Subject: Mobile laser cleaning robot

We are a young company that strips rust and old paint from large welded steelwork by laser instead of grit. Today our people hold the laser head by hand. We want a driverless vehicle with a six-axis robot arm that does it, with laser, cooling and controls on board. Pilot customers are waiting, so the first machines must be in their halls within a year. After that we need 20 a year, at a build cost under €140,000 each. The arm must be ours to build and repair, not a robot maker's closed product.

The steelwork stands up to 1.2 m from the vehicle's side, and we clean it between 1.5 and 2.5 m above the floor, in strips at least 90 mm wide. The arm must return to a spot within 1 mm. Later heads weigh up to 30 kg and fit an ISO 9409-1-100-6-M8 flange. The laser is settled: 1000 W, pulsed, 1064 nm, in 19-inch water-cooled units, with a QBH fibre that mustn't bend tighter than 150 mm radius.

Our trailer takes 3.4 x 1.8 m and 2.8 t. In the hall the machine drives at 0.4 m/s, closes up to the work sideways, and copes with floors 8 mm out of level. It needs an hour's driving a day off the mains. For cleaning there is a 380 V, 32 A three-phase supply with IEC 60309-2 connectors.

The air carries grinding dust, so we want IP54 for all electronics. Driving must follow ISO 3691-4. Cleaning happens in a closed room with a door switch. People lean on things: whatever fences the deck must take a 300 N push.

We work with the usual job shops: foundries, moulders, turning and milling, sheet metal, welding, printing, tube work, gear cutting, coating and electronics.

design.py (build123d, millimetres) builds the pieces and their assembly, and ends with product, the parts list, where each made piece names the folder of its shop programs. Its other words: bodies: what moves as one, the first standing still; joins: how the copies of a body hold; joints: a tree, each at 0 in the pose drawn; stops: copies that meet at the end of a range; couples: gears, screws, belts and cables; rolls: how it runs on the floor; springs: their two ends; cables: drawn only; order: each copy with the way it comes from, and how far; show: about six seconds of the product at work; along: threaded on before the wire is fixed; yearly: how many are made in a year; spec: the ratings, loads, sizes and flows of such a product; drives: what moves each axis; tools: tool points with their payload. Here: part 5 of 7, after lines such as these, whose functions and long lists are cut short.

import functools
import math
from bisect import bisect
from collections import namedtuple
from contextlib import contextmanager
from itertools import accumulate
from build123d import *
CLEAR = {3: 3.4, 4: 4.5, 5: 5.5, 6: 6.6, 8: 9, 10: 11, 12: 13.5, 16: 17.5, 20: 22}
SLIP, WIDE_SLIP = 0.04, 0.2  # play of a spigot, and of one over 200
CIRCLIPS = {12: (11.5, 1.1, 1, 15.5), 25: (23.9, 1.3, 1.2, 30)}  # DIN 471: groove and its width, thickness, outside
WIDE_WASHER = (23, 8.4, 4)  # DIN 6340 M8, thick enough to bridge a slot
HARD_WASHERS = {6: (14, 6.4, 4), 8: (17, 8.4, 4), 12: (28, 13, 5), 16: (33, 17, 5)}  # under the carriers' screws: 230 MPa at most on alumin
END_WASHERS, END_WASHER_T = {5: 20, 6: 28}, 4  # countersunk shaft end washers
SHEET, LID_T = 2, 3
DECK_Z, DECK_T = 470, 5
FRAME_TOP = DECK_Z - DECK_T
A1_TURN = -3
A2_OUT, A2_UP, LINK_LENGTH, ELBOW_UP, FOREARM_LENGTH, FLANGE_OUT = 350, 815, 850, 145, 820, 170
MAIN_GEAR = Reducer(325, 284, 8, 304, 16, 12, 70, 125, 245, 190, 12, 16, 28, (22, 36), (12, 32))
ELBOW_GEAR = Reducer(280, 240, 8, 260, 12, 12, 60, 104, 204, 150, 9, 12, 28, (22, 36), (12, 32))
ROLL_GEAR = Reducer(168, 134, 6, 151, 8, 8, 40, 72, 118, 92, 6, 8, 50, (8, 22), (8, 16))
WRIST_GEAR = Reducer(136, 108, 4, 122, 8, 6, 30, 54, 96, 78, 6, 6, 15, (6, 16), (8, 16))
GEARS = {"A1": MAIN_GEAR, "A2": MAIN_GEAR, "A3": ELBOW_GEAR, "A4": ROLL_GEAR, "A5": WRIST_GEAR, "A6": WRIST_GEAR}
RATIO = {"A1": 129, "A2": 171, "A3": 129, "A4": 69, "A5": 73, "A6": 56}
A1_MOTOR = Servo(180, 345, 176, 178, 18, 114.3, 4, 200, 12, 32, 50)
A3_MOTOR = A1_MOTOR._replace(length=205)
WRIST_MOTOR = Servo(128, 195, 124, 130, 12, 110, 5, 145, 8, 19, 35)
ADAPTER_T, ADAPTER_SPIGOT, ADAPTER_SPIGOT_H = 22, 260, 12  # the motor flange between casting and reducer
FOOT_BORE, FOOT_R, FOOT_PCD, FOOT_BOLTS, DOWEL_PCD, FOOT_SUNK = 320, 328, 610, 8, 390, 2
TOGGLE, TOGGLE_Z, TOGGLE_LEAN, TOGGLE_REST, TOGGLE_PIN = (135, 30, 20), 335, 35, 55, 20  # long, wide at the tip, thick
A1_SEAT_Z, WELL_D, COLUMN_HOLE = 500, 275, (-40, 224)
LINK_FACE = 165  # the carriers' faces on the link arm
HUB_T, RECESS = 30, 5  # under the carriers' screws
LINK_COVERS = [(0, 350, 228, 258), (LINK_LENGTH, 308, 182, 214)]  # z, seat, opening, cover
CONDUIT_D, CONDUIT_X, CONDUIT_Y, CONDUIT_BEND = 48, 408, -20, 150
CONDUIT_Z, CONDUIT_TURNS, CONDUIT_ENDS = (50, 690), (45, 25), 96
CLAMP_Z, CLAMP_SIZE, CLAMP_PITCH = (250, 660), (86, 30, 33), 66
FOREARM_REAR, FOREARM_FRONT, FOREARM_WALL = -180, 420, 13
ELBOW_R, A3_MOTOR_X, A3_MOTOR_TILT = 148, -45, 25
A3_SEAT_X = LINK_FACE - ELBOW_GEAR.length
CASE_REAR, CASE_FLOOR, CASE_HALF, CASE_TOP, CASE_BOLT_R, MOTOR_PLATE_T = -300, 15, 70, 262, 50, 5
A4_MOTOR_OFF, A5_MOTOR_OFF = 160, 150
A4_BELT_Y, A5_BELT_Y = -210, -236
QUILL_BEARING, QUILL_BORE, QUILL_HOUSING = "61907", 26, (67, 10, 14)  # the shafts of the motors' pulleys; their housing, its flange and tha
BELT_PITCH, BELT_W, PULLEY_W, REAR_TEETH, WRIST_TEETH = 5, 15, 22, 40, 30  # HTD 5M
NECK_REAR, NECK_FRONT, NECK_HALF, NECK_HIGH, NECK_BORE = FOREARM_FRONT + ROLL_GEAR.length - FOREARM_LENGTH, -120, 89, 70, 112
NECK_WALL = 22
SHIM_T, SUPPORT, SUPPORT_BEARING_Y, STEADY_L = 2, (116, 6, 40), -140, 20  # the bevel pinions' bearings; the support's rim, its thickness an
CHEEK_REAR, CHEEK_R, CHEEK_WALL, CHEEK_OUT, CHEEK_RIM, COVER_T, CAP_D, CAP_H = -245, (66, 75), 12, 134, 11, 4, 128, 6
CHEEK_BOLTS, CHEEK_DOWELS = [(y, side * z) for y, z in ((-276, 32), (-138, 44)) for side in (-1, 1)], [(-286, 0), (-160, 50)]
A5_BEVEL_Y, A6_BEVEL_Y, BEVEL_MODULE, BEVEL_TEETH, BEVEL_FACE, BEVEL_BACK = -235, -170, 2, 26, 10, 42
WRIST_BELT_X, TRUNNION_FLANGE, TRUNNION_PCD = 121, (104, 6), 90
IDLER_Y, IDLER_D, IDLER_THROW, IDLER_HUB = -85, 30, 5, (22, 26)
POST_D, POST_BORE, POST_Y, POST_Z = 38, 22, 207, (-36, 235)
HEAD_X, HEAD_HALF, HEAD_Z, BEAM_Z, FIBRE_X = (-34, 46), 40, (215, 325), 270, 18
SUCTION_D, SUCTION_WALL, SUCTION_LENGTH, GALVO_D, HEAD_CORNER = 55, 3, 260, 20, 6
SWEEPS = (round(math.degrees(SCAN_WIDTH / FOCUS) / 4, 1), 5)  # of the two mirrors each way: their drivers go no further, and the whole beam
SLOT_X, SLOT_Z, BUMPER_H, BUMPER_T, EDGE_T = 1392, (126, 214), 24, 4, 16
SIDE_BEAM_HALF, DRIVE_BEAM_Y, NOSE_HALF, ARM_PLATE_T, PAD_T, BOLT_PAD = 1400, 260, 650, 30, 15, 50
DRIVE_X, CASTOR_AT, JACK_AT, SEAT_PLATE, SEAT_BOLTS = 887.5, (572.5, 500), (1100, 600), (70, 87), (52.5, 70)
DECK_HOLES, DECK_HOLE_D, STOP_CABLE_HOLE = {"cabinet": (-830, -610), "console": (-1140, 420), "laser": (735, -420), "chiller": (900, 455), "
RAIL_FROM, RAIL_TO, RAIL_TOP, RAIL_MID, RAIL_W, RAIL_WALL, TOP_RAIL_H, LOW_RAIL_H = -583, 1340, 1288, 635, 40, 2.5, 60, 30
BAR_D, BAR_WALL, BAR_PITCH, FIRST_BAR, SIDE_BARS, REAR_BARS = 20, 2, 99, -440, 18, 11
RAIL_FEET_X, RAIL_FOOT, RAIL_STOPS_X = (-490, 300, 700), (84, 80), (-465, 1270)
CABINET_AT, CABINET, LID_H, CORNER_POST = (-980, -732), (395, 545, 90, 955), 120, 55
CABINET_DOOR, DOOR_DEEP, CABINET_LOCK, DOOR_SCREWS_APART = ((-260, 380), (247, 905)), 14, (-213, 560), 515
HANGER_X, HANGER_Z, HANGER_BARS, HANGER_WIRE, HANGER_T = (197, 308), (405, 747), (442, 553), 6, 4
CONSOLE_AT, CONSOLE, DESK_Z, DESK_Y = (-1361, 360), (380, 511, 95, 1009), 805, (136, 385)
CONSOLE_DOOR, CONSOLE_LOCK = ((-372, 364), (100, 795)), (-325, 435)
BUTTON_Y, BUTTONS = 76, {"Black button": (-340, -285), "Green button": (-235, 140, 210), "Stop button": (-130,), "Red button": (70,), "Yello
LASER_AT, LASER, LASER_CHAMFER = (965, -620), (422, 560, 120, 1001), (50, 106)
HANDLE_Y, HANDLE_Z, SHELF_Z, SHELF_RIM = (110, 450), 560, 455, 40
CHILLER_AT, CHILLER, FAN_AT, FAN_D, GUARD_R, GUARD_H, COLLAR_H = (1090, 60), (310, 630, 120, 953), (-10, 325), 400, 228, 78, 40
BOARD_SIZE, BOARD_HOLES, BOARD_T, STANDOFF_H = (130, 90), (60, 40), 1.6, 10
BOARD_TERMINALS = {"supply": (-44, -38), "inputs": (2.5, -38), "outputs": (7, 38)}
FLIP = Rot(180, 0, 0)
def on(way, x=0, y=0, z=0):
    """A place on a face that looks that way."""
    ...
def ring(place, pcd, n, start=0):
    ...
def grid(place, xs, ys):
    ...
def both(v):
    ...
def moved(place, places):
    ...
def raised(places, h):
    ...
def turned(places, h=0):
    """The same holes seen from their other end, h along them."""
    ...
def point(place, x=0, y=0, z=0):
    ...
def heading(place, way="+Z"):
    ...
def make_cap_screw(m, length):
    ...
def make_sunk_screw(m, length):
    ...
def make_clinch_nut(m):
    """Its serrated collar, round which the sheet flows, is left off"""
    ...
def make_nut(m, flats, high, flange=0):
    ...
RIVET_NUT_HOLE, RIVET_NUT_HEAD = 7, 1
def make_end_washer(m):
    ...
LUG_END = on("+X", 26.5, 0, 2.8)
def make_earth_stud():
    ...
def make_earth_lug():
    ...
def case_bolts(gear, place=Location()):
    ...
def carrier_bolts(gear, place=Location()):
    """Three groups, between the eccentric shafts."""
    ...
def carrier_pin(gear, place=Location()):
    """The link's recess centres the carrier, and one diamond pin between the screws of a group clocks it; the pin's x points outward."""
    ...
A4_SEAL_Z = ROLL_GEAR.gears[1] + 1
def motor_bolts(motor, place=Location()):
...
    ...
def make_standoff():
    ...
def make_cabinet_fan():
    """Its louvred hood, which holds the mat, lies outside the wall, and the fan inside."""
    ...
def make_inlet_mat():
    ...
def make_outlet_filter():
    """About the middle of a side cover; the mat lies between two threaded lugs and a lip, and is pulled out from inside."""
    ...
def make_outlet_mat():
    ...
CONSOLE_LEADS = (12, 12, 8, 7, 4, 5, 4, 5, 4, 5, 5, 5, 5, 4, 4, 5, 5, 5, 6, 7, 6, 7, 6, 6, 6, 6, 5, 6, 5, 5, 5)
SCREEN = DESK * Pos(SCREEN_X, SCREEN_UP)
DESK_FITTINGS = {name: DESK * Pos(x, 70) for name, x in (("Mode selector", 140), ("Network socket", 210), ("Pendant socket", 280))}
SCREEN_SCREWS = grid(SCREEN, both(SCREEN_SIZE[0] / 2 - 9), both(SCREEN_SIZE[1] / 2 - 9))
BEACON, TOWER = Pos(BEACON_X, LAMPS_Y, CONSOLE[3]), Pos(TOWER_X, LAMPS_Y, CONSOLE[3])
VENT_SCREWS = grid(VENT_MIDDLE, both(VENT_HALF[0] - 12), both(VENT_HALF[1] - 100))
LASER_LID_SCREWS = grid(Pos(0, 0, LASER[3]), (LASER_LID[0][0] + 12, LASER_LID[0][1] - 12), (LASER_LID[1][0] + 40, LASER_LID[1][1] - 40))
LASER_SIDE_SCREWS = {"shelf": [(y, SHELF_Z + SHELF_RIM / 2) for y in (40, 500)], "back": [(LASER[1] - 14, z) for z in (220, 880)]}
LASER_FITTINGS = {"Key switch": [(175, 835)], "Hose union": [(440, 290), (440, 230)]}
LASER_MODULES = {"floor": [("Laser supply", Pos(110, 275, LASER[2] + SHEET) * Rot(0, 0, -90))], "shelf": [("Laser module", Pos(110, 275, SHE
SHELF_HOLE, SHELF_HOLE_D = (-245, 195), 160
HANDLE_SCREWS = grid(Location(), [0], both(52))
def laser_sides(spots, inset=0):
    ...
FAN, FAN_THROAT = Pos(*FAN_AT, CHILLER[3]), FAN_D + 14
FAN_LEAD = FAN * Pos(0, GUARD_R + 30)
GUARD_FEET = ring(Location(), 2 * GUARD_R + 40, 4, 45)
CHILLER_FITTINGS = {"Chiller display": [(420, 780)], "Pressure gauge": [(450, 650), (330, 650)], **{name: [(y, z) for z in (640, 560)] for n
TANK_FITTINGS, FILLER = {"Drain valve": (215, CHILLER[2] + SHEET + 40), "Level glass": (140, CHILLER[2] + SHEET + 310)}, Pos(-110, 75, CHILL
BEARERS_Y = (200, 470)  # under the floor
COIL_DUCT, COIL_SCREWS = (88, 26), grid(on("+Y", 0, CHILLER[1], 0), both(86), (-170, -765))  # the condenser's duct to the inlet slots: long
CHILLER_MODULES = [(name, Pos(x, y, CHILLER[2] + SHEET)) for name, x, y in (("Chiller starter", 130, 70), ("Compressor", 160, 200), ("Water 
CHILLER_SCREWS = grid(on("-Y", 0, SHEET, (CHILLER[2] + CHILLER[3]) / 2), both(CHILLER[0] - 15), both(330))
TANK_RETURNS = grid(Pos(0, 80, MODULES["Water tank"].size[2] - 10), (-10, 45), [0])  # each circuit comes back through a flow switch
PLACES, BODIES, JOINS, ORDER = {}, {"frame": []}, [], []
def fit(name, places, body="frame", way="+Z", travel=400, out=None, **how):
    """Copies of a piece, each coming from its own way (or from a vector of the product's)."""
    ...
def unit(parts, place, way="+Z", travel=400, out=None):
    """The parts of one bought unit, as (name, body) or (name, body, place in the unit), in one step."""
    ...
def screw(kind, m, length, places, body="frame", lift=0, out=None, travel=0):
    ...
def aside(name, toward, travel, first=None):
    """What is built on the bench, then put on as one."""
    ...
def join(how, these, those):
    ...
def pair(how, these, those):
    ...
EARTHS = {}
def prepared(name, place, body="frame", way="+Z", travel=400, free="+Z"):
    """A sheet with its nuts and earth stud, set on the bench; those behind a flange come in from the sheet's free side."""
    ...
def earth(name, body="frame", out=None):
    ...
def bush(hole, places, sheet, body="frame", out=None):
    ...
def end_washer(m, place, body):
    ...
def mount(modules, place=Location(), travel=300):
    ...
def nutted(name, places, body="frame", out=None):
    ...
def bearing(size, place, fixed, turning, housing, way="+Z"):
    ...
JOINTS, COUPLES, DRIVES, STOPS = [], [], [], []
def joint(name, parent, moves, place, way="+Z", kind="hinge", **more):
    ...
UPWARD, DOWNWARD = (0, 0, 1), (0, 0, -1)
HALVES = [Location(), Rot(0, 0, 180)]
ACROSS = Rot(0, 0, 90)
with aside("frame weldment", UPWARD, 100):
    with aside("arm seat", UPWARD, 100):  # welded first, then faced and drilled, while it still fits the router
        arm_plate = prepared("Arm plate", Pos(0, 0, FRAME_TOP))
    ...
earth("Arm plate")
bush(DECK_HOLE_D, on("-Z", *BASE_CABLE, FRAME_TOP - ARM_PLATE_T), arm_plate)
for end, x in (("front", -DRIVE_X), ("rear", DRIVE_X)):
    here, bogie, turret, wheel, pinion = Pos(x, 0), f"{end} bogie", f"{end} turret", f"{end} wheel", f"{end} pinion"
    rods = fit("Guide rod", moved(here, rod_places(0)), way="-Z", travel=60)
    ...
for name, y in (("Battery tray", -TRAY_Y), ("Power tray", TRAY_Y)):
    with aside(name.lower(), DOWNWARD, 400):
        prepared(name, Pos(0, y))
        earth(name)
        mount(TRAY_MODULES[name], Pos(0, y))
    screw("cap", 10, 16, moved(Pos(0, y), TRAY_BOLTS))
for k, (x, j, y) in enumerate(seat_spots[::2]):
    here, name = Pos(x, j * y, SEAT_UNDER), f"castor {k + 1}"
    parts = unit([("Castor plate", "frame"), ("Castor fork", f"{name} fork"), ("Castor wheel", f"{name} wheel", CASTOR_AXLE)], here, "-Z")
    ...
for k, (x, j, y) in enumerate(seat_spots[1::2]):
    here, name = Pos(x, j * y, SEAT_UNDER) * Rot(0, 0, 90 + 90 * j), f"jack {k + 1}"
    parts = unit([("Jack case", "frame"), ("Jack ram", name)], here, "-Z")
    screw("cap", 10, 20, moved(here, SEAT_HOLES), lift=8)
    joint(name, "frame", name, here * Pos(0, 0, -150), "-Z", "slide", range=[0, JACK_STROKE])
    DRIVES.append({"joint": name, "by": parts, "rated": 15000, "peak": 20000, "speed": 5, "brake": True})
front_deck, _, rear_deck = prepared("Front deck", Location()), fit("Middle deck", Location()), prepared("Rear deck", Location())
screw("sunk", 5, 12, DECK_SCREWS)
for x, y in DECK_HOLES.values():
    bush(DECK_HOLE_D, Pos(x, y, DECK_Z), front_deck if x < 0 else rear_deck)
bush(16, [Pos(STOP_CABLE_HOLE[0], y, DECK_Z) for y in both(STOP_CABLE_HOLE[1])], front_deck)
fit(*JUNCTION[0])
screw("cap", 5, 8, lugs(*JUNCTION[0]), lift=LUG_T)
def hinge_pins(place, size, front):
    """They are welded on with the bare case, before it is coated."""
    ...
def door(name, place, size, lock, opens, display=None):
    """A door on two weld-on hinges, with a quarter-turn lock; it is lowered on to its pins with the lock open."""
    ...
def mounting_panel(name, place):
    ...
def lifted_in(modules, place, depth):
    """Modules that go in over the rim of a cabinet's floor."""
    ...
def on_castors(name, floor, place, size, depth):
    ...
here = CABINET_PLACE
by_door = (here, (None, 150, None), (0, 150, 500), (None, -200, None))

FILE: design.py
with aside("robot cabinet", UPWARD, 1200):
    case = prepared("Cabinet shell", here)
    floor, roof, front = prepared("Cabinet floor", here, way="-Z"), prepared("Cabinet roof", here), prepared("Cabinet front", here, way="-Y", free="+Y")
    join("weld", floor + roof + front, case)
    hinge_pins(here, CABINET_DOOR, front)
    feet = fit("Cabinet foot", [here * Pos(x, CABINET[1] / 2, CABINET[2]) * ACROSS for x in both(CABINET[0] - 20)], way="-Z")
    join("weld", feet, floor)
    for k, (end, way) in enumerate(((-1, "-Y"), (1, "+Y"))):
        fit("Foot spacer", raised(moved(here, CABINET_BOLTS[k::2]), TUBES["Cabinet foot"][0][2]), way=way, travel=200)
        pair("press", fit("Foot plug", [p * tube_end("Cabinet foot", end) for p in PLACES["Cabinet foot"]], travel=30), feet)
    earth("Cabinet floor", out=by_door)
    join("press", fit("Floor grommet", here * Pos(*local(here, DECK_HOLES["cabinet"]), CABINET[2] + SHEET), travel=30, out=by_door), floor)
    join("press", fit("Roof grommet", here * RESISTOR_HOLE, travel=30), roof)
    for place in moved(here, SIDE_COVERS):
        fit("Side cover", place, travel=50)
        screw("button", 5, 8, moved(place, SIDE_COVER_SCREWS[::2]), lift=SHEET)
        unit([("Outlet filter", "frame"), ("Outlet filter mat", "frame")], place, "-Z", 300, (here, (None, None, 200), (None, -400, None)))
        screw("button", 5, 10, moved(place, FILTER_THREADS), lift=2 * SHEET)
    mounting_panel("Drive plate panel", here * CABINET_PLATE)
    for place in moved(here, CABINET_FANS):
        unit([("Cabinet fan", "frame"), ("Inlet filter mat", "frame")], place, travel=100)
        screw("cap", 5, 10, moved(place, FAN_SCREWS), lift=LUG_T)
    nutted("Main switch", [here * MAIN_SWITCH], out=by_door)
    mount(RESISTOR, here)
    fit("Cabinet lid", here)
    screw("button", 5, 8, moved(here, LID_SCREWS))
screw("cap", 8, 110, moved(here, CABINET_BOLTS), lift=CABINET[2] + SHEET, out=by_door)
join("glue", fit("Panel seal", here, way="-Y", travel=50), front)
fit("Connection panel", here * Pos(0, -PANEL_SEAL_T), way="-Y", travel=50)
screw("button", 5, 10, moved(here, CONNECTION_SCREWS), lift=SHEET + PANEL_SEAL_T)
door("Cabinet door", here, CABINET_DOOR, CABINET_LOCK, 106, "Status panel")
with aside("cable hanger", heading(here, "-Y"), 100):
    bars = fit("Hanger bar", [here * on("-Y", sum(HANGER_X) / 2, DOOR_FACE, z) for z in HANGER_BARS], "cabinet door")
    join("weld", fit("Hanger wire", [here * Pos(x, DOOR_FACE - HANGER_T - HANGER_WIRE / 2) for x in HANGER_X], "cabinet door", "-Y"), bars)
screw("button", 5, 10, moved(here, HANGER_SCREWS), "cabinet door", HANGER_T)
screw("button", 5, 8, moved(here, DOOR_SCREWS), "cabinet door")

# Console
here = CONSOLE_PLACE
by_door = (here, (None, 200, None), (0, 200, 500), (None, -200, None))
fit("Plinth spacer", moved(here, CONSOLE_BOLTS))
fit("Console plinth", here)
with aside("console", UPWARD, 1200):
    hood = prepared("Console hood", here, free="+X")
    floor, front = prepared("Console floor", here, way="-Z"), fit("Console front", here, way="-Y")
    sides = fit("Console side", here * Pos(-CONSOLE[0], 0), way="-X") + fit("Console side", here * Pos(CONSOLE[0] - SHEET, 0), way="+X")
    join("weld", sides + floor + front, hood)
    join("weld", sides, floor + front)
    hinge_pins(here, CONSOLE_DOOR, front)
    earth("Console floor", out=by_door)
    join("press", fit("Console grommet", here * Pos(*local(here, DECK_HOLES["console"]), CONSOLE[2] + SHEET) * ACROSS, travel=30, out=by_door), floor)
    mounting_panel("Control panel", here * CONSOLE_PLATE)
    fit("Touch screen", here * SCREEN, travel=80)
    screw("button", 5, 8, turned(moved(here, SCREEN_SCREWS), -SHEET), out=(here, (None, None, 760), *by_door[1:]))
    for name, xs in BUTTONS.items():
        nutted(name, [here * Pos(x, BUTTON_Y, DESK_Z) for x in xs], out=(here, (None, None, 700), *by_door[1:]))
    for name, place in DESK_FITTINGS.items():
        nutted(name, [here * place], out=(here, (None, None, 760), *by_door[1:]))
    unit([("Beacon base", "frame"), ("Beacon dome", "frame")], here * BEACON, travel=80)
    unit([("Tower body", "frame"), *((f"Tower {colour} lens", "frame", Pos(0, 0, 256 + 40 * k)) for k, colour in enumerate(("green", "amber", "red")))], here * TOWER, travel=80)
    fit("Panel nut", turned([here * BEACON, here * TOWER], -SHEET), travel=50, out=(here, (None, None, 760), *by_door[1:]))
screw("cap", 8, 110, moved(here, CONSOLE_BOLTS), lift=CONSOLE[2] + SHEET, out=by_door)
door("Console door", here, CONSOLE_DOOR, CONSOLE_LOCK, 174)

# Laser cabinet
here = LASER_PLACE
with aside("laser cabinet", UPWARD, 1200):
    hood, floor = prepared("Laser hood", here, free="+X"), prepared("Laser floor", here, way="-Z")
    sides = prepared("Laser left side", here * Pos(-LASER[0], 0), way="-X") + prepared("Laser right side", here * Pos(LASER[0] - SHEET, 0), way="+X")
    join("weld", sides + floor, hood)
    join("weld", sides, floor)
    on_castors("laser", floor, here, LASER, 700)
    lifted_in(LASER_MODULES["floor"], here, 700)
    with aside("laser shelf", heading(here, "+Y"), 700):
        bush(SHELF_HOLE_D, here * Pos(*SHELF_HOLE, SHELF_Z + SHEET), prepared("Laser shelf", here))
        earth("Laser shelf")
        mount(LASER_MODULES["shelf"], here)
    screw("button", 5, 8, moved(here, laser_sides(LASER_SIDE_SCREWS["shelf"])))
    for name, spots in LASER_FITTINGS.items():
        nutted(name, [here * on("-X", -LASER[0], *spot) for spot in spots], out=(here, (-280, None, None), (None, 700, None)))
    handles = moved(here, laser_sides([(y, HANDLE_Z) for y in HANDLE_Y]))
    fit("Recessed handle", handles, travel=60)
    screw("button", 5, 8, [h * p for h in handles for p in HANDLE_SCREWS], lift=3)
    prepared("Laser back", here, way="+Y", travel=100, free="-Y")
    screw("button", 5, 8, moved(here, laser_sides(LASER_SIDE_SCREWS["back"])))
    fit("Vent panel", here, way="-Y", travel=50)
    fit("Laser lid", here, travel=50)
    screw("button", 5, 8, moved(here, VENT_SCREWS + LASER_LID_SCREWS), lift=SHEET)
screw("cap", 8, 20, CASTOR_LUGS[:4], lift=7)

# Chiller
here = CHILLER_PLACE
with aside("chiller", UPWARD, 1200):
    case = prepared("Chiller shell", here) + prepared("Chiller side", here, way="+X")
    floor, roof = prepared("Chiller floor", here, way="-Z"), prepared("Chiller top", here)
    join("weld", case[:1], case[1:])
    join("weld", floor + roof, case)
    bush(16, here * FAN_LEAD, roof)
    join("weld", fit("Chiller bearer", [here * Pos(0, y, CHILLER[2]) for y in BEARERS_Y], way="-Z"), floor)
    on_castors("chiller", floor, here, CHILLER, -700)
    lifted_in(CHILLER_MODULES[::-1], here, -700)
    fit("Flow switch", moved(PLACES["Water tank"][0], TANK_RETURNS), travel=60, out=(here, (None, -200, None)))
    for name, spot in TANK_FITTINGS.items():
        nutted(name, [here * on("-X", -CHILLER[0], *spot)], out=(here, (None, -200, None)))
    screw("button", 5, 10, moved(here, COIL_SCREWS))
    nutted("Filler cap", [here * FILLER], out=(here, (None, None, 800), (None, -200, None)))
    for name, spots in CHILLER_FITTINGS.items():
        nutted(name, [here * on("-X", -CHILLER[0], *spot) for spot in spots], out=(here, (-150, None, None), (None, -200, None)))
    fan = unit([("Fan guard", "frame"), ("Fan impeller", "fan"), ("Fan collar", "frame")], here * FAN, travel=150)
    screw("cap", 5, 10, moved(here * FAN, GUARD_FEET), lift=LUG_T)
    fit("Chiller front", here, way="-Y", travel=50)
    screw("button", 5, 8, moved(here, CHILLER_SCREWS), lift=SHEET)
screw("cap", 8, 20, CASTOR_LUGS[4:], lift=7)
joint("fan", "frame", "fan", here * FAN * Pos(0, 0, 25))
DRIVES.append({"joint": "fan", "by": fan[:2], "rated": 1.2, "peak": 2, "speed": 8200})

# End covers with scanners and bumpers, and the skirts
for half, name, scanner in zip(HALVES, ("Rear cover", "Front cover"), SCANNERS):
    with aside(name.lower(), heading(half, "+X"), 400):
        cover, band = prepared(name, half), prepared("Cover band", half, way="+X")
        join("weld", band, cover)
        shelf = prepared("Scanner shelf", half, way="-X")
        join("weld", shelf, band + cover)
        bush(16, half * on("+X", SLOT_X, *SCANNER_LEAD), shelf)
        join("weld", fit("Scanner plate", scanner, way="-Y", travel=150), shelf)
        fit("Laser scanner", scanner, way="-Y", travel=100)
        screw("cap", 5, 12, turned(moved(scanner, SCANNER_SCREWS), -SCANNER_PLATE_T))
        feet = lugs("Track sensor", half * TRACK_SENSOR[0][1])
        fit("Sensor spacer", feet, travel=80)
        fit("Track sensor", half * TRACK_SENSOR[0][1] * Pos(0, 0, SENSOR_DROP), travel=80)
        screw("cap", 5, 35, feet, lift=SENSOR_DROP + LUG_T)
        if name == "Rear cover":
            join("weld", prepared("Inlet well", half, way="-X", travel=200, free="-X"), cover)
            for part, place in WELL_UNITS.items():
                fit(part, place, travel=120)
            screw("button", 5, 12, [place * p for place in WELL_UNITS.values() for p in INLET_SCREWS], lift=INLET_T, travel=70)
            unit([("Plug switch", "frame"), ("Switch plunger", "frame")], PLUG_SWITCH, travel=120)
            screw("button", 5, 10, moved(PLUG_SWITCH, PLUG_SWITCH_SCREWS), lift=LUG_T, travel=70)
            for part, place in WELL_FITTINGS.items():
                nutted(part, [place])
            earth(name)
        bumper = fit("Bumper strip", half, way="-Z", travel=60)
        screw("sunk", 5, 10, moved(half, BUMPER_SCREWS), lift=BUMPER_T)
        bush(10, turned([half * EDGE_LEAD], -SHEET), band)
        join("glue", fit("Safety edge", half, way="-Z", travel=60), bumper)
    screw("button", 5, 10, moved(half, COVER_SCREWS))
fit("Side skirt", HALVES, way="-Y", travel=100)
screw("button", 5, 10, [half * p for half in HALVES for p in SKIRT_SCREWS])

# Guard rails, welded in a jig
with aside("rails", UPWARD, 2500):
    low_levels, low_middle = (DECK_Z + LOW_RAIL_H, RAIL_MID), RAIL_MIDDLE + TOP_RAIL_H / 2
    panels = fit("Corner panel", [Pos(0, 0, (RAIL_TOP + DECK_Z) / 2) * turn for turn in (Location(), FLIP)])
    bottoms, tops = [], []
    for k, y in enumerate(both(RAIL_Y)):
        lows = fit("Low rail", [Pos(low_middle, y, z) for z in low_levels], way="-X")
        post = fit("Rail post", Pos(RAIL_FROM, y, (RAIL_TOP + DECK_Z) / 2) * Rot(0, 90, 0) * FLIP, way=UPWARD)
        bars = fit("Rail bar", [Pos(FIRST_BAR + n * BAR_PITCH, y, RAIL_MID) for n in range(SIDE_BARS)])
        top = fit("Top rail", Pos(RAIL_MIDDLE, y, RAIL_TOP))
        join("weld", lows + top, post + [panels[k]])
        join("weld", bars, lows[1:] + top)
        bottoms += lows[:1] * len(RAIL_FEET_X)
        tops += top
    lows = fit("Rear low rail", [Pos(REAR_RAIL_X, 0, z) * ACROSS for z in low_levels], way=(-1, 0, 0), travel=80)
    bars = fit("Rail bar", [Pos(REAR_RAIL_X, y, RAIL_MID) for y in evenly(REAR_BARS, BAR_PITCH)])
    top = fit("Rear top rail", Pos(REAR_RAIL_X, 0, RAIL_TOP) * ACROSS)
    join("weld", lows + top, panels)
    join("weld", bars, lows[1:] + top)
    pair("weld", fit("Rail foot", RAIL_FEET, way="+X", travel=60), bottoms + lows[:1])
screw("cap", 10, 35, [p * Pos(FOOT_REACH, 0, PAD_T) for p in RAIL_FEET])
for rail, place, name, end in (*zip(tops, PLACES["Top rail"], ["Top rail"] * 2, (1, 1)), *((top[0], PLACES["Rear top rail"][0], "Rear top rail", end) for end in both(1))):
    spot = place * tube_end(name, end)
    join("press", fit("Rail plug", spot, path=[[20 * v for v in heading(spot)], [0, 0, 2000]]), [rail])
for rail, place in zip(tops, PLACES["Top rail"]):
    join("crimp", fit("Rivet nut M5", moved(place, RAIL_NUTS), travel=30), [rail])
RAIL_STOPS = [Pos(x, y, RAIL_TOP + RIVET_NUT_HEAD) for y in both(RAIL_Y) for x in RAIL_STOPS_X]
for place in RAIL_STOPS:
    unit([("Stop station", "frame"), ("Stop mushroom", "frame")], place, travel=60)  # like the console's buttons it has a stroke, but no joint here
screw("button", 5, 20, [place * p for place in RAIL_STOPS for p in STOP_SCREWS], lift=LUG_T)

# The arm, built on a stand from the column outward
BASE = Pos(0, 0, FRAME_TOP - FOOT_SUNK)
COLUMN = BASE * Rot(0, 0, A1_TURN)
LINK = COLUMN * Pos(0, A2_OUT, A2_UP)
FOREARM = LINK * Pos(0, 0, LINK_LENGTH)
WRIST = FOREARM * Pos(0, FOREARM_LENGTH, ELBOW_UP)
FORWARD, BACKWARD, RIGHT, LEFT = (heading(COLUMN, way) for way in ("+Y", "-Y", "+X", "-X"))
MOTORS = {}


def motor(axis, kind, place, parent, key=Location()):
    """A servo motor whose rotor is a body of its own."""
    parts = [(f"{kind} motor {part}", parent) for part in ("case", "stator", "brake", "resolver")]
    names = unit([*parts, (f"{kind} motor rotor", f"{axis} rotor", key)], place, "-Z")
    joint(f"{axis} rotor", "fork" if axis == "A6" else parent, f"{axis} rotor", place)  # the A6 rotor turns in its stator on the forearm, but is counted from the fork, whose roll it shares
    MOTORS[axis] = (place, [names[0], names[-1]])


def reducer(kind, place, case_on, carrier_on, carrier=Location()):
    return unit([(f"{kind} reducer case", case_on), (f"{kind} reducer seal", case_on), (f"{kind} reducer carrier", carrier_on, carrier)], place, travel=200)[-1]


def pinned(axis, place, body, link):
    """The pin for the reducer at that place is pressed into the bare link, so that no force goes through the reducer's bearings."""
    gear = GEARS[axis]
    d, long = gear.dowel
    join("press", fit(f"Diamond pin {d}x{long}", carrier_pin(gear, place * Pos(0, 0, gear.length + long / 2)) * FLIP, body, travel=long), link)


def dowelled(size, places, body, host, travel=40):
    """A round dowel sets the place, and a diamond pin the angle: it leaves the distance between the two free."""
    first, second = places
    x, y, _ = point(second.inverse() * first)
    join("press", fit(f"Dowel {size}", first, body, travel=travel) + fit(f"Diamond pin {size}", second * Rot(0, 0, math.degrees(math.atan2(y, x))), body, travel=travel), host)


def carrier_screws(gear, length, face, body):
    """Those that bear on aluminium, each on a hardened washer."""
    m, places = gear.out_m, carrier_bolts(gear, face)
    fit(f"Hard washer M{m}", places, body, travel=length)
    screw("cap", m, length, places, body, HARD_WASHERS[m][2])


def plugs(ports, body, travel=30):
    fit("Port plug", raised(ports, -2), body, travel=travel)


def circlips(name):
    shaft = LONG_SHAFTS[name]
    return [FOREARM * ROLL_AXIS * Pos(0, 0, y - CIRCLIPS[shaft.d][2] * (side < 0)) for y, side in shaft.clips]


def geared(axis, body, pinion, carrier):
    COUPLES.append({"follows": body, "drive": axis, "ratio": RATIO[axis], "between": [pinion, carrier], "unit": True})


def input_gear(axis, gear, place, length):
    pinion = fit(f"{axis} input gear", place, f"{axis} rotor")
    screw("cap", 12, length, [place], f"{axis} rotor", gear.gears[1] + 1)
    return pinion


def main_drive(axis, place, carrier_on, carrier=Location(), flange=Location()):
    """Motor, flange and reducer of A1 or A2, into the column."""
    face = place * Pos(0, 0, -ADAPTER_T - ADAPTER_SPIGOT_H) * flange
    with aside(f"{axis} motor", heading(place), 500):
        fit("Motor flange", place * flange, "column")
        plugs(grease_ports(place * flange * on("-Z", z=-ADAPTER_T - ADAPTER_SPIGOT_H)), "column")
        motor(axis, axis, face, "column")
        screw("cap", 12, 30, motor_bolts(A1_MOTOR, face * FLIP), "column", A1_MOTOR.flange)
        pinion = input_gear(axis, MAIN_GEAR, face * Pos(0, 0, ADAPTER_T + ADAPTER_SPIGOT_H), 35)
    geared(axis, f"{axis} rotor", pinion[0], reducer(axis, place, "column", carrier_on, carrier))
    screw("cap", 12, 110, case_bolts(MAIN_GEAR, place), "column", MAIN_GEAR.flange)


def cartridge(body, key, piece="Cartridge", holder="fork"):
    """A cross shaft with its bevel gear and two bearings, in its sleeve."""
    place = WRIST * CARTRIDGES[body]
    with aside(f"{body} cartridge", heading(place), 150):
        sleeve = fit(piece, place, holder)
        inner = bearing("6002", place * Pos(0, 0, CARTRIDGE_BEARINGS[0]), holder, body, sleeve, "-Z")
        shaft = fit("Cross shaft", place * GROOVE, body, travel=150)
        inner += bearing("6002", place * Pos(0, 0, CARTRIDGE_BEARINGS[1]), holder, body, sleeve)
        join("press", fit("Parallel key", place * GROOVE * KEY_SEAT, body, travel=80), shaft)
        gear = fit("Bevel gear 15", place * Rot(0, 0, key), body, "-Z", 60)
    join("press", inner + gear, shaft)
    if piece == "Cartridge":
        screw("cap", 5, 16, cartridge_screws(place), holder, CARTRIDGE_OUT)
    else:
        screw("sunk", 5, 16, trunnion_screws(place), holder)
    return gear[0]


def lay_belt(name, place, body):
    """An endless belt, from the pulley at the place to the one along its x; it is slipped over the flanges while slack."""
    return fit(name, place, body, in_place="wound")[0]


GROOVE = Rot(0, 0, 90)
HALF_TOOTH = 180 / BEVEL_TEETH

with aside("arm", UPWARD, 600):
    fit("Column", COLUMN, "column")
    main_drive("A1", COLUMN * A1_UNIT, "frame", Rot(0, 0, A1_TURN), ACROSS)
    with aside("base", DOWNWARD, 600):
        base = fit("Base", BASE)
        pinned("A1", BASE * A1_UNIT, "frame", base)
        dowelled("16x40", raised(moved(BASE, BASE_DOWELS), -22), "frame", base, 50)
    screw("cap", 16, 60, carrier_bolts(MAIN_GEAR, BASE * on("-Z", z=PEDESTAL_UNDER)))
    main_drive("A2", COLUMN * A2_UNIT, "link")
    fit("Buffer", moved(COLUMN, A2_BUFFERS), "column", travel=40)
    fit("A1 buffer", COLUMN * A1_BUFFER, "column", travel=40)
    rests = fit("A1 buffer", moved(BASE, TOGGLE_RESTS), travel=40)
    toggle = fit("Stop toggle", BASE * TOGGLE_PIVOT * Rot(0, 0, -TOGGLE_LEAN), "stop toggle", travel=100)
    fit("Shoulder screw", BASE * TOGGLE_PIVOT, travel=60)
    fit("Hatch cover", moved(BASE, HATCHES), travel=60)  # after the harness has been laid and tied through the hand holes
    screw("button", 5, 12, [BASE * hatch * p for hatch in HATCHES for p in HATCH_SCREWS], lift=SHEET)
    with aside("link arm", RIGHT, 400):
        link_arm = fit("Link arm", LINK, "link")
        pinned("A2", COLUMN * A2_UNIT, "link", link_arm)
        pinned("A3", FOREARM * A3_UNIT, "link", link_arm)
    carrier_screws(MAIN_GEAR, 65, LINK * on("+X", LINK_FACE + HUB_T), "link")

    with aside("forearm", LEFT, 300):
        forearm = fit("Forearm", FOREARM, "forearm")
        with aside("A3 motor", LEFT, 300):
            motor("A3", "A3", FOREARM * A3_MOTOR_PLACE, "forearm")
            pinion = input_gear("A3", ELBOW_GEAR, FOREARM * A3_MOTOR_PLACE * Pos(0, 0, A3_SEAT_X - A3_MOTOR_X), 110)
        screw("cap", 12, 35, motor_bolts(A3_MOTOR, FOREARM * A3_MOTOR_PLACE * FLIP), "forearm", A3_MOTOR.flange)
        geared("A3", "A3 rotor", pinion[0], reducer("A3", FOREARM * A3_UNIT, "forearm", "link"))
        screw("cap", 12, 80, case_bolts(ELBOW_GEAR, FOREARM * A3_UNIT), "forearm", ELBOW_GEAR.flange)
        plugs(grease_ports(FOREARM * A3_MOTOR_PLACE * FLIP), "forearm")
        fit("Buffer", moved(FOREARM, A3_BUFFERS), "forearm", travel=40)

        roll = FOREARM * ROLL_AXIS
        inner = bearing("6008", roll * Pos(0, 0, FOREARM_REAR), "forearm", "A4 tube", forearm, "-Z")
        with aside("outer tube", FORWARD, 800):
            a4_tube = fit("A4 tube", roll, "A4 tube")
            pinion = fit("A4 input gear", FOREARM * A4_UNIT, "A4 tube", travel=80)
            join("press", fit("Shaft seal 25", FOREARM * A4_UNIT * Pos(0, 0, A4_SEAL_Z), "A4 tube", travel=30), pinion)
            needle = fit("Needle bearing HK2512", roll * Pos(0, 0, LONG_SHAFTS["A4 tube"].cups[0][1]), "A4 tube", "-Z", 60)
        geared("A4", "A4 tube", pinion[0], reducer("A4", FOREARM * A4_UNIT, "forearm", "fork"))
        screw("cap", 8, 55, case_bolts(ROLL_GEAR, FOREARM * A4_UNIT), "forearm", ROLL_GEAR.flange)
        dowelled("8x24", raised(moved(FOREARM, CASE_DOWELS), -12), "forearm", forearm)
        fit("Belt case", FOREARM, "forearm", "-Y")
        screw("cap", 10, 30, moved(FOREARM, CASE_BOLTS), "forearm", CASE_FLOOR)
        a4_belt, a5_belt = roll * Pos(0, 0, A4_BELT_Y) * Rot(0, 0, 180), roll * Pos(0, 0, A5_BELT_Y) * Rot(0, 0, 90)
        a4_pulley = fit("A4 tube pulley", a4_belt * GROOVE, "A4 tube", "-Z", 150)
        join("press", inner + pinion + needle + a4_pulley, a4_tube)

        with aside("wrist housing", FORWARD, 900):
            neck = fit("Wrist housing", WRIST, "fork")
            pinned("A4", FOREARM * A4_UNIT, "fork", neck)
            inner = bearing("6005", WRIST * on("+Y", 0, A5_BEARING_Y), "fork", "A5 tube", neck, "-Z")
            fit("Bearing spacer", WRIST * on("+Y", 0, NECK_REAR), "fork", "-Z", 60)
            with aside("middle tube", BACKWARD, 200):
                a5_tube = fit("A5 tube", roll, "A5 tube")
                join("glue", fit("Steady bush", roll * Pos(0, 0, STEADY_Y), "A5 tube", travel=500), a5_tube)
                needle = [fit("Needle bearing HK1210", roll * Pos(0, 0, y), "A5 tube", way, 60)[0] for (_, y), way in zip(LONG_SHAFTS["A5 tube"].cups, ("-Z", "+Z"))]
                join("press", fit("Shaft seal 12", roll * Pos(0, 0, A5_SEAL_Y), "A5 tube", travel=30), a5_tube)
                join("snap", fit("Circlip 25", circlips("A5 tube"), "A5 tube", travel=100), a5_tube)
            fit("Shim ring", WRIST * on("+Y", 0, A5_BEVEL_Y - BEVEL_BACK - SHIM_T), "A5 tube", travel=250)
            a5_bevel = fit("Bevel gear 25", WRIST * on("-Y", 0, A5_BEVEL_Y) * Rot(0, 0, 180), "A5 tube", "-Z", 250)
            plugs(moved(WRIST, NECK_PORTS), "fork")
        carrier_screws(ROLL_GEAR, 40, WRIST * on("+Y", 0, NECK_REAR + NECK_WALL), "fork")
        a5_pulley = fit("A5 tube pulley", a5_belt * GROOVE, "A5 tube", "-Z", 100)
        join("press", inner + needle + a5_pulley + a5_bevel, a5_tube)
        faces = {axis: FOREARM * on("+Y", x, CASE_REAR - MOTOR_PLATE_T if axis == "A6" else QUILL_FACE_Y, z) * Rot(0, 0, clock) for (axis, (x, z)), clock in zip(WRIST_MOTOR_SPOTS.items(), (-90, 180, 90))}
        with aside("inner shaft", FORWARD, 1000):
            a6_shaft, clips = fit("A6 shaft", roll, "A6 rotor"), circlips("A6 shaft")
            rings = fit("Circlip 12", clips[0], "A6 rotor", travel=100)
            a6_bevel = fit("Bevel gear 12", WRIST * on("-Y", 0, A6_BEVEL_Y), "A6 rotor", "-Z", 120)
            rings += fit("Circlip 12", clips[1], "A6 rotor", travel=40)
            with aside("shaft support", FORWARD, 60):
                inner = bearing("6001", WRIST * on("+Y", 0, SUPPORT_BEARING_Y), "fork", "A6 rotor", fit("Shaft support", WRIST * on("+Y"), "fork"))
            rings += fit("Circlip 12", clips[2], "A6 rotor", travel=40)
        join("press", a6_bevel + inner, a6_shaft)
        join("snap", rings, a6_shaft)
        fit("Wrist lid", WRIST * on("+Y", 0, NECK_FRONT), "fork", travel=100)
        screw("cap", 5, 12, moved(WRIST, NECK_LID_SCREWS), "fork", LID_T)
        fit("A6 coupling", faces["A6"], "A6 rotor", "-Z", 80)
        belts = {"A4": lay_belt("A4 belt", a4_belt, "forearm"), "A5": lay_belt("A5 belt", a5_belt, "forearm")}
        rear = FOREARM * on("-Y", 0, CASE_REAR)
        dowelled("8x16", raised(moved(rear, MOTOR_PLATE_DOWELS), MOTOR_PLATE_T - 16), "forearm", ["Belt case-1"])
        fit("Motor plate", rear, "forearm")
        motor("A6", "Wrist", faces["A6"], "forearm")
        screw("cap", 8, 30, motor_bolts(WRIST_MOTOR, faces["A6"] * FLIP), "forearm", WRIST_MOTOR.flange)
        screw("set", 6, SET_SCREW_L, moved(faces["A6"], COUPLING_SCREWS), "A6 rotor", travel=150)
        fit("Port plug", raised(moved(FOREARM, COUPLING_PORTS), -1), "forearm", travel=30)
        for axis, belt, off, pulley in (("A4", a4_belt, A4_MOTOR_OFF, a4_pulley), ("A5", a5_belt, A5_MOTOR_OFF, a5_pulley)):
            face, rotor = belt * Pos(off, 0, -BELT_OUT[axis]) * GROOVE, f"{axis} rotor"
            with aside(f"{axis} motor", BACKWARD, 300):
                housing, seats = fit(f"{axis} quill housing", face, "forearm"), [face * Pos(0, 0, z) for z in quill_bearings(axis)]
                inner = bearing(QUILL_BEARING, seats[0], "forearm", rotor, housing, "-Z")
                quill = fit(f"{axis} quill", face, rotor, travel=150)
                inner += bearing(QUILL_BEARING, seats[1], "forearm", rotor, housing)
                driven = fit("Motor pulley", face * Pos(0, 0, BELT_OUT[axis]), rotor, travel=100)
                motor(axis, "Wrist", faces[axis], "forearm", Location((0, 0, 0), (faces[axis].inverse() * face).orientation))
                screw("set", 6, SET_SCREW_L, [face * set_screw_place(SET_SCREW_Z)], rotor, travel=80)
            join("press", inner + driven, quill)
            screw("cap", 8, 160, motor_bolts(WRIST_MOTOR, faces[axis] * FLIP), "forearm", WRIST_MOTOR.flange)
            front = motor_bolts(WRIST_MOTOR, faces[axis] * Pos(0, 0, FOREARM_REAR - QUILL_FACE_Y))
            fit("Wide washer M8", front, "forearm", travel=15)
            fit("Lock nut M8", raised(front, WIDE_WASHER[2]), "forearm", travel=13)
            COUPLES.append({"follows": f"{axis} rotor", "drive": f"{axis} tube", "between": [pulley[0], driven[0]], "belt": belts[axis]})
        join("press", fit("Blanking plug", moved(FOREARM, BELT_PORTS), "forearm", travel=30), ["Belt case-1"])
        left, right = WRIST * on("-X"), WRIST * on("+X")
        for side in (left, right):
            dowelled("8x24", [side * Pos(*spot, NECK_HALF - 12) for spot in CHEEK_DOWELS], "fork", neck)
        with aside("left cheek", LEFT, 400):
            left_cheek = fit("Left cheek", left, "fork")
            pinned("A5", WRIST * A5_UNIT, "fork", left_cheek)
        screw("cap", 10, 30, [left * Pos(*spot, CARTRIDGE_FACE) for spot in CHEEK_BOLTS], "fork")
        gear = cartridge("A5 cross", 180 + HALF_TOOTH)
        COUPLES.append({"follows": "A5 tube", "drive": "A5 cross", "ratio": -1, "between": [a5_bevel[0], gear]})
        with aside("swing housing", RIGHT, 200):
            fit("Swing housing", WRIST, "swing")
            plugs(moved(WRIST, SWING_PORTS), "swing")
            *_, a5_carrier, a5_input = unit([("A5 reducer case", "swing"), ("A5 reducer seal", "swing"), ("A5 reducer carrier", "fork"), ("A5 input shaft", "A5 input", GROOVE)], WRIST * A5_UNIT, travel=150)
            screw("cap", 6, 40, case_bolts(WRIST_GEAR, WRIST * A5_UNIT), "swing", WRIST_GEAR.flange)
            with aside("A6 reducer", FORWARD, 200):
                *_, a6_carrier, a6_input = unit([("A6 reducer case", "swing"), ("A6 reducer seal", "swing"), ("A6 reducer carrier", "flange"), ("A6 input shaft", "A6 input")], WRIST * A6_UNIT)
                with aside("input sleeve", BACKWARD, 100):
                    sleeve = fit("Input sleeve", WRIST * on("+Y"), "swing")
                    inner = [bearing("6002", WRIST * on("+Y", 0, y), "swing", "A6 input", sleeve, way)[0] for y, way in zip(INPUT_BEARINGS, ("-Z", "+Z"))]
                last_bevel = fit("Bevel gear 15", WRIST * on("+Y"), "A6 input", "-Z", 60)
            join("press", last_bevel + inner, [a6_input])
            screw("cap", 6, 40, case_bolts(WRIST_GEAR, WRIST * A6_UNIT), "swing", WRIST_GEAR.flange)
            gear = cartridge("A6 pivot", HALF_TOOTH, "Trunnion", "swing")
            COUPLES.append({"follows": "A6 pivot", "drive": "A6 input", "ratio": -1, "between": [gear, last_bevel[0]]})
        carrier_screws(WRIST_GEAR, 25, left * Pos(0, 0, CARTRIDGE_FACE), "fork")
        inner = bearing("6002", WRIST * A5_UNIT * Pos(0, 0, WRIST_GEAR.length), "fork", "A5 input", left_cheek)
        fit("Spacer ring", left * Pos(0, 0, CARTRIDGE_FACE), "A5 input", travel=60)
        join("press", inner + fit("Parallel key", left * GROOVE * KEY_SEAT, "A5 input", travel=10, out=(left, (None, None, 200))), [a5_input])
        geared("A5", "A5 input", a5_input, a5_carrier)
        geared("A6", "A6 input", a6_input, a6_carrier)
        with aside("right cheek", RIGHT, 200):
            join("press", bearing("61812", right * Pos(0, 0, NECK_HALF), "fork", "swing", fit("Right cheek", right, "fork"), "-Z"), ["Trunnion-1"])
        screw("cap", 10, 30, [right * Pos(*spot, CARTRIDGE_FACE) for spot in CHEEK_BOLTS], "fork")
        gear = cartridge("A6 cross", 180 + HALF_TOOTH)
        COUPLES.append({"follows": "A6 rotor", "drive": "A6 cross", "ratio": 1, "between": [a6_bevel[0], gear]})
        for axis, side, y, bodies in (("A5", left, A5_BEVEL_Y, ("A5 cross", "A5 input")), ("A6", right, A6_BEVEL_Y, ("A6 cross", "A6 pivot"))):
            belt = side * Pos(y, 0, WRIST_BELT_X)
            pulleys = [fit("Wrist pulley", belt * Pos(x, 0) * GROOVE, body, travel=60)[0] for x, body in zip((0, -y), bodies)]
            for x, turning in zip((0, -y), bodies):
                end_washer(5, belt * Pos(x, 0, PULLEY_W / 2 - END_WASHER_T), turning)
            COUPLES.append({"follows": bodies[0], "drive": bodies[1], "between": pulleys[::-1], "belt": lay_belt(f"{axis} wrist belt", belt, "fork")})
            unit([("Idler hub", "fork"), ("Idler roller", f"{axis} idler")], side * IDLER, travel=60)
            screw("cap", 6, 35, [side * IDLER * IDLER_SCREW], "fork", IDLER_HUB[1])
            joint(f"{axis} idler", "fork", f"{axis} idler", side * IDLER * Pos(0, 0, WRIST_BELT_X - CARTRIDGE_FACE))
            fit("Cheek cover", side * Pos(0, 0, CHEEK_OUT), "fork", travel=60)
            screw("button", 5, 12, cover_screws(side * Pos(0, 0, CHEEK_OUT)), "fork", COVER_T)
        output = WRIST * A6_UNIT * Pos(0, 0, WRIST_GEAR.length)
        with aside("tool flange", FORWARD, 60):
            flange = fit("Tool flange", output, "flange")
            pinned("A6", WRIST * A6_UNIT, "flange", flange)
            join("press", fit("Diamond pin 8x16", output * Pos(0, 0, FLANGE_T - 8) * TOOL_DOWEL * ACROSS, "flange", travel=40), flange)
        screw("cap", 6, 20, carrier_bolts(WRIST_GEAR, output), "flange", FLANGE_T - 6.5)

    carrier_screws(ELBOW_GEAR, 55, FOREARM * on("+X", LINK_FACE + HUB_T), "link")
    for k, name in enumerate(("Shoulder cover", "Elbow cover")):
        here = LINK * on("+X", LINK_COVERS[k][1], 0, LINK_COVERS[k][0])
        fit(name, here, "link", travel=60)
        screw("button", 6, 12, link_cover_screws(k, here), "link", LID_T)
    seats = moved(LINK, CLAMP_SEATS)
    clamps = fit("Tube clamp", seats, "link", travel=60)
    with aside("conduit", RIGHT, 150):
        conduit = fit("Conduit", LINK * Pos(CONDUIT_X, 0), "link")
        CONDUIT_TOP = LINK * Pos(CONDUIT_X, *conduit_path()[-1]) * Rot(CONDUIT_TURNS[1], 0, 0)
        join("glue", fit("Conduit ball", CONDUIT_TOP, "link", travel=60), conduit)
        CONDUIT_MOUTH = LINK * Pos(CONDUIT_X, *conduit_path()[0]) * Rot(CONDUIT_TURNS[0] + 180, 0, 0)
        bush(CONDUIT_D - 2 * SHEET, CONDUIT_MOUTH, conduit, "link")
    clamps += fit("Tube clamp", turned(seats, 2 * CLAMP_SIZE[2]), "link", "-Z", 60)
    screw("cap", 6, 75, [p for s in seats for p in grid(s, both(CLAMP_PITCH / 2), [0])], "link", 2 * CLAMP_SIZE[2])
    join("clamp", clamps, conduit)
for k, spots in enumerate(([(470, None, None)], [(None, 580, None), (-420, None, None)], [(-420, None, None)], [(None, -480, None)])):  # each pair comes in under the column's plate
    screw("cap", 20, 55, moved(BASE, BASE_BOLTS[2 * k:2 * k + 2]), travel=260, out=(Location(), *spots, (None, None, 3000)))

# The ranges are the arm's own; on this deck the controller keeps arm and head clear of the rails, the cabinets and each other.
joint("A1", "frame", "column", BASE * Pos(0, 0, A1_SEAT_Z - 70), range=[-185, 185])
joint("stop toggle", "frame", "stop toggle", BASE * TOGGLE_PIVOT * Pos(0, 0, TOGGLE[2] / 2), range=[0, 2 * TOGGLE_LEAN], holds_by="load")
STOPS += [{"joint": "stop toggle", "at": at, "between": [toggle[0], rest]} for at, rest in zip((0, 2 * TOGGLE_LEAN), rests)]
joint("A2", "column", "link", LINK * Pos(100, 0), "+X", range=[-125, 45])
joint("A3", "link", "forearm", FOREARM * Pos(115, 0), "+X", range=[-68, 210])
joint("A4", "forearm", "fork", FOREARM * A4_UNIT * Pos(0, 0, 40), range=[-350, 350])
joint("A5", "fork", "swing", WRIST, "+X", range=[-119, 119])
joint("A6", "swing", "flange", WRIST * A6_UNIT * Pos(0, 0, 30), range=[-350, 350])
joint("A4 tube", "forearm", "A4 tube", roll * Pos(0, 0, FOREARM_REAR))
joint("A5 tube", "fork", "A5 tube", WRIST * on("-Y", 0, NECK_REAR))
joint("A5 input", "swing", "A5 input", WRIST * A5_UNIT)
joint("A6 input", "swing", "A6 input", WRIST * A6_UNIT)
for name, place in CARTRIDGES.items():
    joint(name, "swing" if name == "A6 pivot" else "fork", name, WRIST * place * Pos(0, 0, 75))
# A6 turns with A5 as well as with A4, and the controller cancels both
# It also limits A5 to 400 N m, as the friction of that carrier's screws holds 610
for axis, rated, peak, speed, more in (("A1", 2200, 6000, 128, {}), ("A2", 2900, 7000, 102, {}), ("A3", 1500, 3900, 128, {}), ("A4", 260, 650, 260, {}),
                                       ("A5", 245, 400, 245, {"with": "A4"}), ("A6", 200, 500, 322, {"with": "A4"})):
    DRIVES.append({"joint": axis, "by": MOTORS[axis][1], "rated": rated, "peak": peak, "speed": speed, "brake": True, **more})

# Fibre box and cleaning head
prepared("Box bracket", FOREARM, "forearm", free="+Y")
screw("cap", 8, 20, [p for pad in BOX_PADS for p in grid(FOREARM * pad, both(20), [0])], "forearm", BRACKET_T)
prepared("Box floor", FOREARM, "forearm")
screw("button", 6, 12, moved(FOREARM, BOX_FLOOR_SCREWS), "forearm", SHEET)
with aside("box hood", UPWARD, 200):
    join("weld", fit("Box wall", FOREARM, "forearm"), fit("Box top", FOREARM, "forearm"))
screw("button", 5, 8, moved(FOREARM, BOX_SIDE_SCREWS), "forearm", SHEET)

tool = WRIST * on("+Y", 0, FLANGE_OUT)
fit("Tool mount", tool, "flange", travel=100)
screw("cap", 8, 20, tool_bolts(tool), "flange", MOUNT_T)
bush(POST_BORE, WRIST * on("-Z", 0, POST_Y, POST_Z[0]), fit("Post", WRIST * Pos(0, POST_Y), "flange"), "flange")
screw("cap", 6, 16, grid(tool, [0], MOUNT_SCREWS), "flange", MOUNT_BOSS[1])
with aside("head", UPWARD, 200):
    fit("Head body", WRIST, "flange")
    for k, (place, limit) in enumerate(zip(GALVOS, SWEEPS)):
        name = f"mirror {k + 1}"
        DRIVES.append({"joint": name, "by": unit([("Galvo case", "flange"), ("Galvo mirror", name)], WRIST * place, "-Z", 100), "rated": 0.02, "peak": 0.08, "speed": 6000})
        joint(name, "flange", name, WRIST * place * Pos(0, 0, -35), range=[-limit, limit])
    screw("set", 5, 10, [WRIST * GALVO_SCREWS[0] * Pos(0, 0, FIBRE_X + (GALVO_D - SLIP) / 2 + 10 - HEAD_X[1]), WRIST * GALVO_SCREWS[1] * Pos(0, 0, (GALVO_D - SLIP) / 2 + 10 - HEAD_HALF)], "flange")
    fit("Field lens", WRIST * LENS, "flange", travel=60)
    screw("cap", 4, 12, moved(WRIST * LENS, LENS_SCREWS), "flange", 5)
    fit("Collimator", WRIST * COLLIMATOR, "flange", travel=60)
    screw("cap", 4, 12, ring(WRIST * COLLIMATOR, 46, 4, 45), "flange", 5)
    fit("Range sensor", WRIST * RANGE_SENSOR, "flange", travel=40)
    fit("Suction tube", WRIST * on("+Y", HEAD_X[0] - SUCTION_D / 2, POST_Y, BEAM_Z), "flange", "-X", 60)
    screw("cap", 5, 12, moved(WRIST, SUCTION_SCREWS), "flange", 3.4)
screw("cap", 6, 25, [WRIST * POST_SCREW], "flange", -POST_SCREW_SUNK)


def copies(name, piece):
    return [place * piece for place in PLACES[name]]


# ---------------------------------------------------------------- leads: each runs straight from corner to corner, and bends round them
Corner = namedtuple("Corner", "body at radius")
CABLES = []  # fixed runs are tied down every 300, and harnesses at both ends of each loop; the ties are left off


def via(*spots, body="frame", place=Location(), radius=0):
    return [Corner(body, Vector(point(place, *spot)), radius) for spot in spots]


def plug(place, out, body="frame"):
    """The straight end of a lead in its socket."""
    return via((0, 0, 0), (0, 0, out), body=body, place=place)


def lead(d, start, corners, end, finish="black rubber"):
    path = [*start, *corners, *end[::-1]]
    runs = [b.at - a.at for a, b in zip(path, path[1:])]
    halves = [0, *(math.tan(math.radians(u.get_angle(v)) / 2) for u, v in zip(runs, runs[1:])), 0]
    room = [run.length / max(a + b, 1e-6) for run, a, b in zip(runs, halves, halves[1:])]
    through = [(path[0].body, path[0].at, runs[0])]
    for k, corner in enumerate(path[1:-1], 1):
        reach = halves[k] * min(corner.radius or 5 * d, room[k - 1], room[k])
        for run, side in ((runs[k - 1], -1), (runs[k], 1)):
            spot = corner.at + run.normalized() * (side * reach)
            if (spot - through[-1][1]).length > 1 and (spot - path[-1].at).length > 1:
                through.append((corner.body, spot, run))
    through.append((path[-1].body, path[-1].at, runs[-1]))
    CABLES.append({"d": d, "finish": finish, "through": [[body, [round(v, 1) for v in spot], [round(v, 3) for v in run.normalized()]] for body, spot, run in through]})


def strand(trunk, off):
    """The corners of one lead in a harness that starts upward."""
    off, corners = Vector(*off), []
    for a, b, c in zip(trunk, trunk[1:], trunk[2:]):
        u, v = (b.at - a.at).normalized(), (c.at - b.at).normalized()
        mitre, inward = off - u * (off.dot(u + v) / u.dot(u + v)), v - u * u.dot(v)
        corners.append(Corner(b.body, b.at + mitre, b.radius and b.radius - off.dot(inward) / max(inward.length, 1e-6)))
        off = mitre - v * mitre.dot(v)
    return corners


def port(name, socket, copy=0):
    return PLACES[name][copy] * sockets(name)[socket][1]


def back(name, copy=0):
    """The terminals behind a part that stands in a panel; its contact block is left off"""
    return PLACES[name][copy] * on("-Z", z=-42)


def terminal(name, copy, along=0):
    return PLACES["Output board"][copy] * Pos(*BOARD_TERMINALS[name], BOARD_T + 10) * Pos(along, 0)


def lug(name):
    return EARTHS[name] * Pos(0, 0, 1) * LUG_END


def out_to(place, axis, level, body="frame"):
    """A lead's end that runs straight out to that x, y or z."""
    return plug(place, abs(level - point(place)["XYZ".index(axis)]), body)


DUCT_X, DUCT_Y, DUCT_Z, OVER_SEATS = 420, 308, 232, 400
LANES = {}


def duct(end, side, x):
    return [(end * DUCT_X, side * (DUCT_Y - 100), DUCT_Z), (end * (DUCT_X + 100), side * DUCT_Y, DUCT_Z), (end * x, side * DUCT_Y, DUCT_Z)]

def riser(name, socket):
    """From the middle of the vehicle up through a hole in the deck to a socket's height; each lead takes the next lane."""
    (x, y), k = DECK_HOLES[name], LANES.get(name, 0)
    LANES[name] = k + 1
    end, side, (u, v) = math.copysign(1, x), math.copysign(1, y), lane(name, k)
    if name == "console":
        under = [*duct(end, side, DRIVE_X), (x + 190, y, OVER_SEATS), (x, y, OVER_SEATS)]
    else:
        under = [*duct(end, side, abs(x)) * (name != "junction"), (x, y, DUCT_Z)]
    return via(*under, place=Pos(u, v, (u + v) / 3)) + via((x + u, y + v, point(socket)[2]))


def between(d, first, second, finish="black rubber", skip=0):
    """A lead under the deck; each end is (deck hole, socket), or a plug with its way to the middle; one that passes the second's hole skips that many corners."""
    ends = [(plug(e[1], 6 * d), riser(*e)[::-1]) if isinstance(e[0], str) else (e, []) for e in (first, second)]
    lead(d, ends[0][0], ends[0][1] + ends[1][1][::-1][skip:], ends[1][0], finish)


if __name__ == "__main__":
    assembly = Compound(children=[
        *copies("Arm plate", make_arm_plate()),  # Arm plate
        *copies("Earth stud", make_earth_stud()),  # Earth stud
        *copies("Plate beam", make_plain_tube("Plate beam")),  # Plate beam
        *copies("Main cross beam", make_main_cross_beam()),  # Main cross beam
        *copies("Drive beam", make_plain_tube("Drive beam")),  # Drive beam
        *copies("Drive pad", make_drive_pad()),  # Drive pad
        *copies("End cross beam", make_plain_tube("End cross beam")),  # End cross beam
        *copies("Nose arm", make_plain_tube("Nose arm")),  # Nose arm
        *copies("Nose beam", make_nose_beam()),  # Nose beam
        *copies("Side beam", make_side_beam()),  # Side beam
        *copies("Wheel seat", make_plain_tube("Wheel seat")),  # Wheel seat
        *copies("Wheel pad", make_wheel_pad()),  # Wheel pad
        *copies("Bolt pad", make_bolt_pad()),  # Bolt pad
        *copies("Frame post", make_plain_tube("Frame post")),  # Frame post
        *copies("Lower beam", make_lower_beam()),  # Lower beam
        *copies("Earth lug", make_earth_lug()),  # Earth lug
        *copies("Earth nut", make_nut(6, 10, 6, flange=14.2)),  # Earth nut
        *copies("Cable bush 80", make_cable_bush(DECK_HOLE_D)),  # Cable bush 80
        *copies("Guide rod", make_guide_rod()),  # Guide rod
        *copies("Drive spring", make_drive_spring()),  # Drive spring
        *copies("Turret top", make_turret_top()),  # Turret top
        *copies("Turret side", make_turret_side()),  # Turret side
        *copies("Slewing outer ring", make_slewing_outer_ring()),  # Slewing outer ring
        *copies("Slewing inner ring", make_slewing_inner_ring()),  # Slewing inner ring
        *copies("Cap screw M8x35", make_cap_screw(8, 35)),  # Cap screw M8x35
        *copies("Cable cleat", make_cable_cleat()),  # Cable cleat
        *copies("Cap screw M5x30", make_cap_screw(5, 30)),  # Cap screw M5x30
        *copies("Wheel motor case", make_wheel_motor_case()),  # Wheel motor case
        *copies("Wheel motor output", make_wheel_motor_output()),  # Wheel motor output
        *copies("Drive wheel", make_drive_wheel()),  # Drive wheel
        *copies("Cap screw M10x30", make_cap_screw(10, 30)),  # Cap screw M10x30
        *copies("Steering motor case", make_steering_motor_case()),  # Steering motor case
        *copies("Steering motor shaft", make_steering_motor_shaft()),  # Steering motor shaft
        *copies("Cap screw M6x20", make_cap_screw(6, 20)),  # Cap screw M6x20
        *copies("Steering pinion", make_steering_pinion()),  # Steering pinion
        *copies("End washer M6", make_end_washer(6)),  # End washer M6
        *copies("Sunk screw M6x16", make_sunk_screw(6, 16)),  # Sunk screw M6x16
        *copies("Drive plate", make_drive_plate()),  # Drive plate
        *copies("Guide bush", make_guide_bush()),  # Guide bush
        *copies("Cap screw M8x30", make_cap_screw(8, 30)),  # Cap screw M8x30
        *copies("Stop washer", make_sleeve(*STOP_WASHER)),  # Stop washer
        *copies("Cap screw M10x20", make_cap_screw(10, 20)),  # Cap screw M10x20
        *copies("Battery tray", make_tray("Battery tray")),  # Battery tray
        *copies("Clinch nut M8", make_clinch_nut(8)),  # Clinch nut M8
        *copies("Battery", make_module("Battery")),  # Battery
        *copies("Cap screw M8x16", make_cap_screw(8, 16)),  # Cap screw M8x16
        *copies("Cap screw M10x16", make_cap_screw(10, 16)),  # Cap screw M10x16
        *copies("Power tray", make_tray("Power tray")),  # Power tray
        *copies("Clinch nut M5", make_clinch_nut(5)),  # Clinch nut M5
        *copies("Transformer", make_module("Transformer")),  # Transformer
        *copies("Vehicle controller", make_module("Vehicle controller")),  # Vehicle controller
        *copies("Cap screw M5x10", make_cap_screw(5, 10)),  # Cap screw M5x10
        *copies("Wheel driver", make_module("Wheel driver")),  # Wheel driver
        *copies("Castor plate", make_castor_plate()),  # Castor plate
        *copies("Castor fork", make_castor_fork()),  # Castor fork
        *copies("Castor wheel", make_castor_wheel()),  # Castor wheel
        *copies("Jack case", make_jack_case()),  # Jack case
        *copies("Jack ram", make_jack_ram()),  # Jack ram
        *copies("Front deck", make_end_deck(-1)),  # Front deck
        *copies("Middle deck", make_middle_deck()),  # Middle deck
        *copies("Rear deck", make_end_deck(1)),  # Rear deck
        *copies("Sunk screw M5x12", make_sunk_screw(5, 12)),  # Sunk screw M5x12
        *copies("Cable bush 16", make_cable_bush(16)),  # Cable bush 16
        *copies("Junction box", make_module("Junction box")),  # Junction box
        *copies("Cabinet shell", make_cabinet_shell()),  # Cabinet shell
        *copies("Cabinet floor", make_cabinet_floor()),  # Cabinet floor
        *copies("Cabinet roof", make_cabinet_roof()),  # Cabinet roof
        *copies("Cabinet front", make_cabinet_front()),  # Cabinet front
        *copies("Cabinet foot", make_cabinet_foot()),  # Cabinet foot
        *copies("Foot spacer", make_sleeve(16, CLEAR[8], CABINET[2] - 2 * TUBES["Cabinet foot"][0][2])),  # Foot spacer
        *copies("Foot plug", make_tube_plug("Cabinet foot")),  # Foot plug
        *copies("Floor grommet", make_cable_seal(DECK_HOLE_D, [(d, lane("cabinet", k)) for k, d in enumerate(CABINET_LEADS)])),  # Floor grommet
        *copies("Console grommet", make_cable_seal(DECK_HOLE_D, [(d, lane("console", k)) for k, d in enumerate(CONSOLE_LEADS)])),  # Console grommet
        *copies("Roof grommet", make_cable_seal(40, [(SOCKETS["Braking resistor"]["link"], (0, 0))])),  # Roof grommet
        *copies("Drive plate panel", make_mounting_panel("Drive plate panel")),  # Drive plate panel
        *copies("Mains filter", make_module("Mains filter")),  # Mains filter
        *copies("Supply module", make_module("Supply module")),  # Supply module
        *copies("Servo pack", make_module("Servo pack")),  # Servo pack
        *copies("Contactor", make_module("Contactor")),  # Contactor
        *copies("Power supply", make_module("Power supply")),  # Power supply
        *copies("Robot computer", make_module("Robot computer")),  # Robot computer
        *copies("Standoff", make_standoff()),  # Standoff
        *copies("Output board", make_output_board()),  # Output board
        *copies("Cap screw M3x6", make_cap_screw(3, 6)),  # Cap screw M3x6
        *copies("Cap screw M5x8", make_cap_screw(5, 8)),  # Cap screw M5x8
        *copies("Cabinet fan", make_cabinet_fan()),  # Cabinet fan
        *copies("Inlet filter mat", make_inlet_mat()),  # Inlet filter mat
        *copies("Outlet filter", make_outlet_filter()),  # Outlet filter
        *copies("Outlet filter mat", make_outlet_mat()),  # Outlet filter mat
        *copies("Panel seal", make_panel_seal()),  # Panel seal
        *copies("Cabinet door seal", make_door_seal(CABINET_DOOR)),  # Cabinet door seal
        *copies("Console door seal", make_door_seal(CONSOLE_DOOR)),  # Console door seal
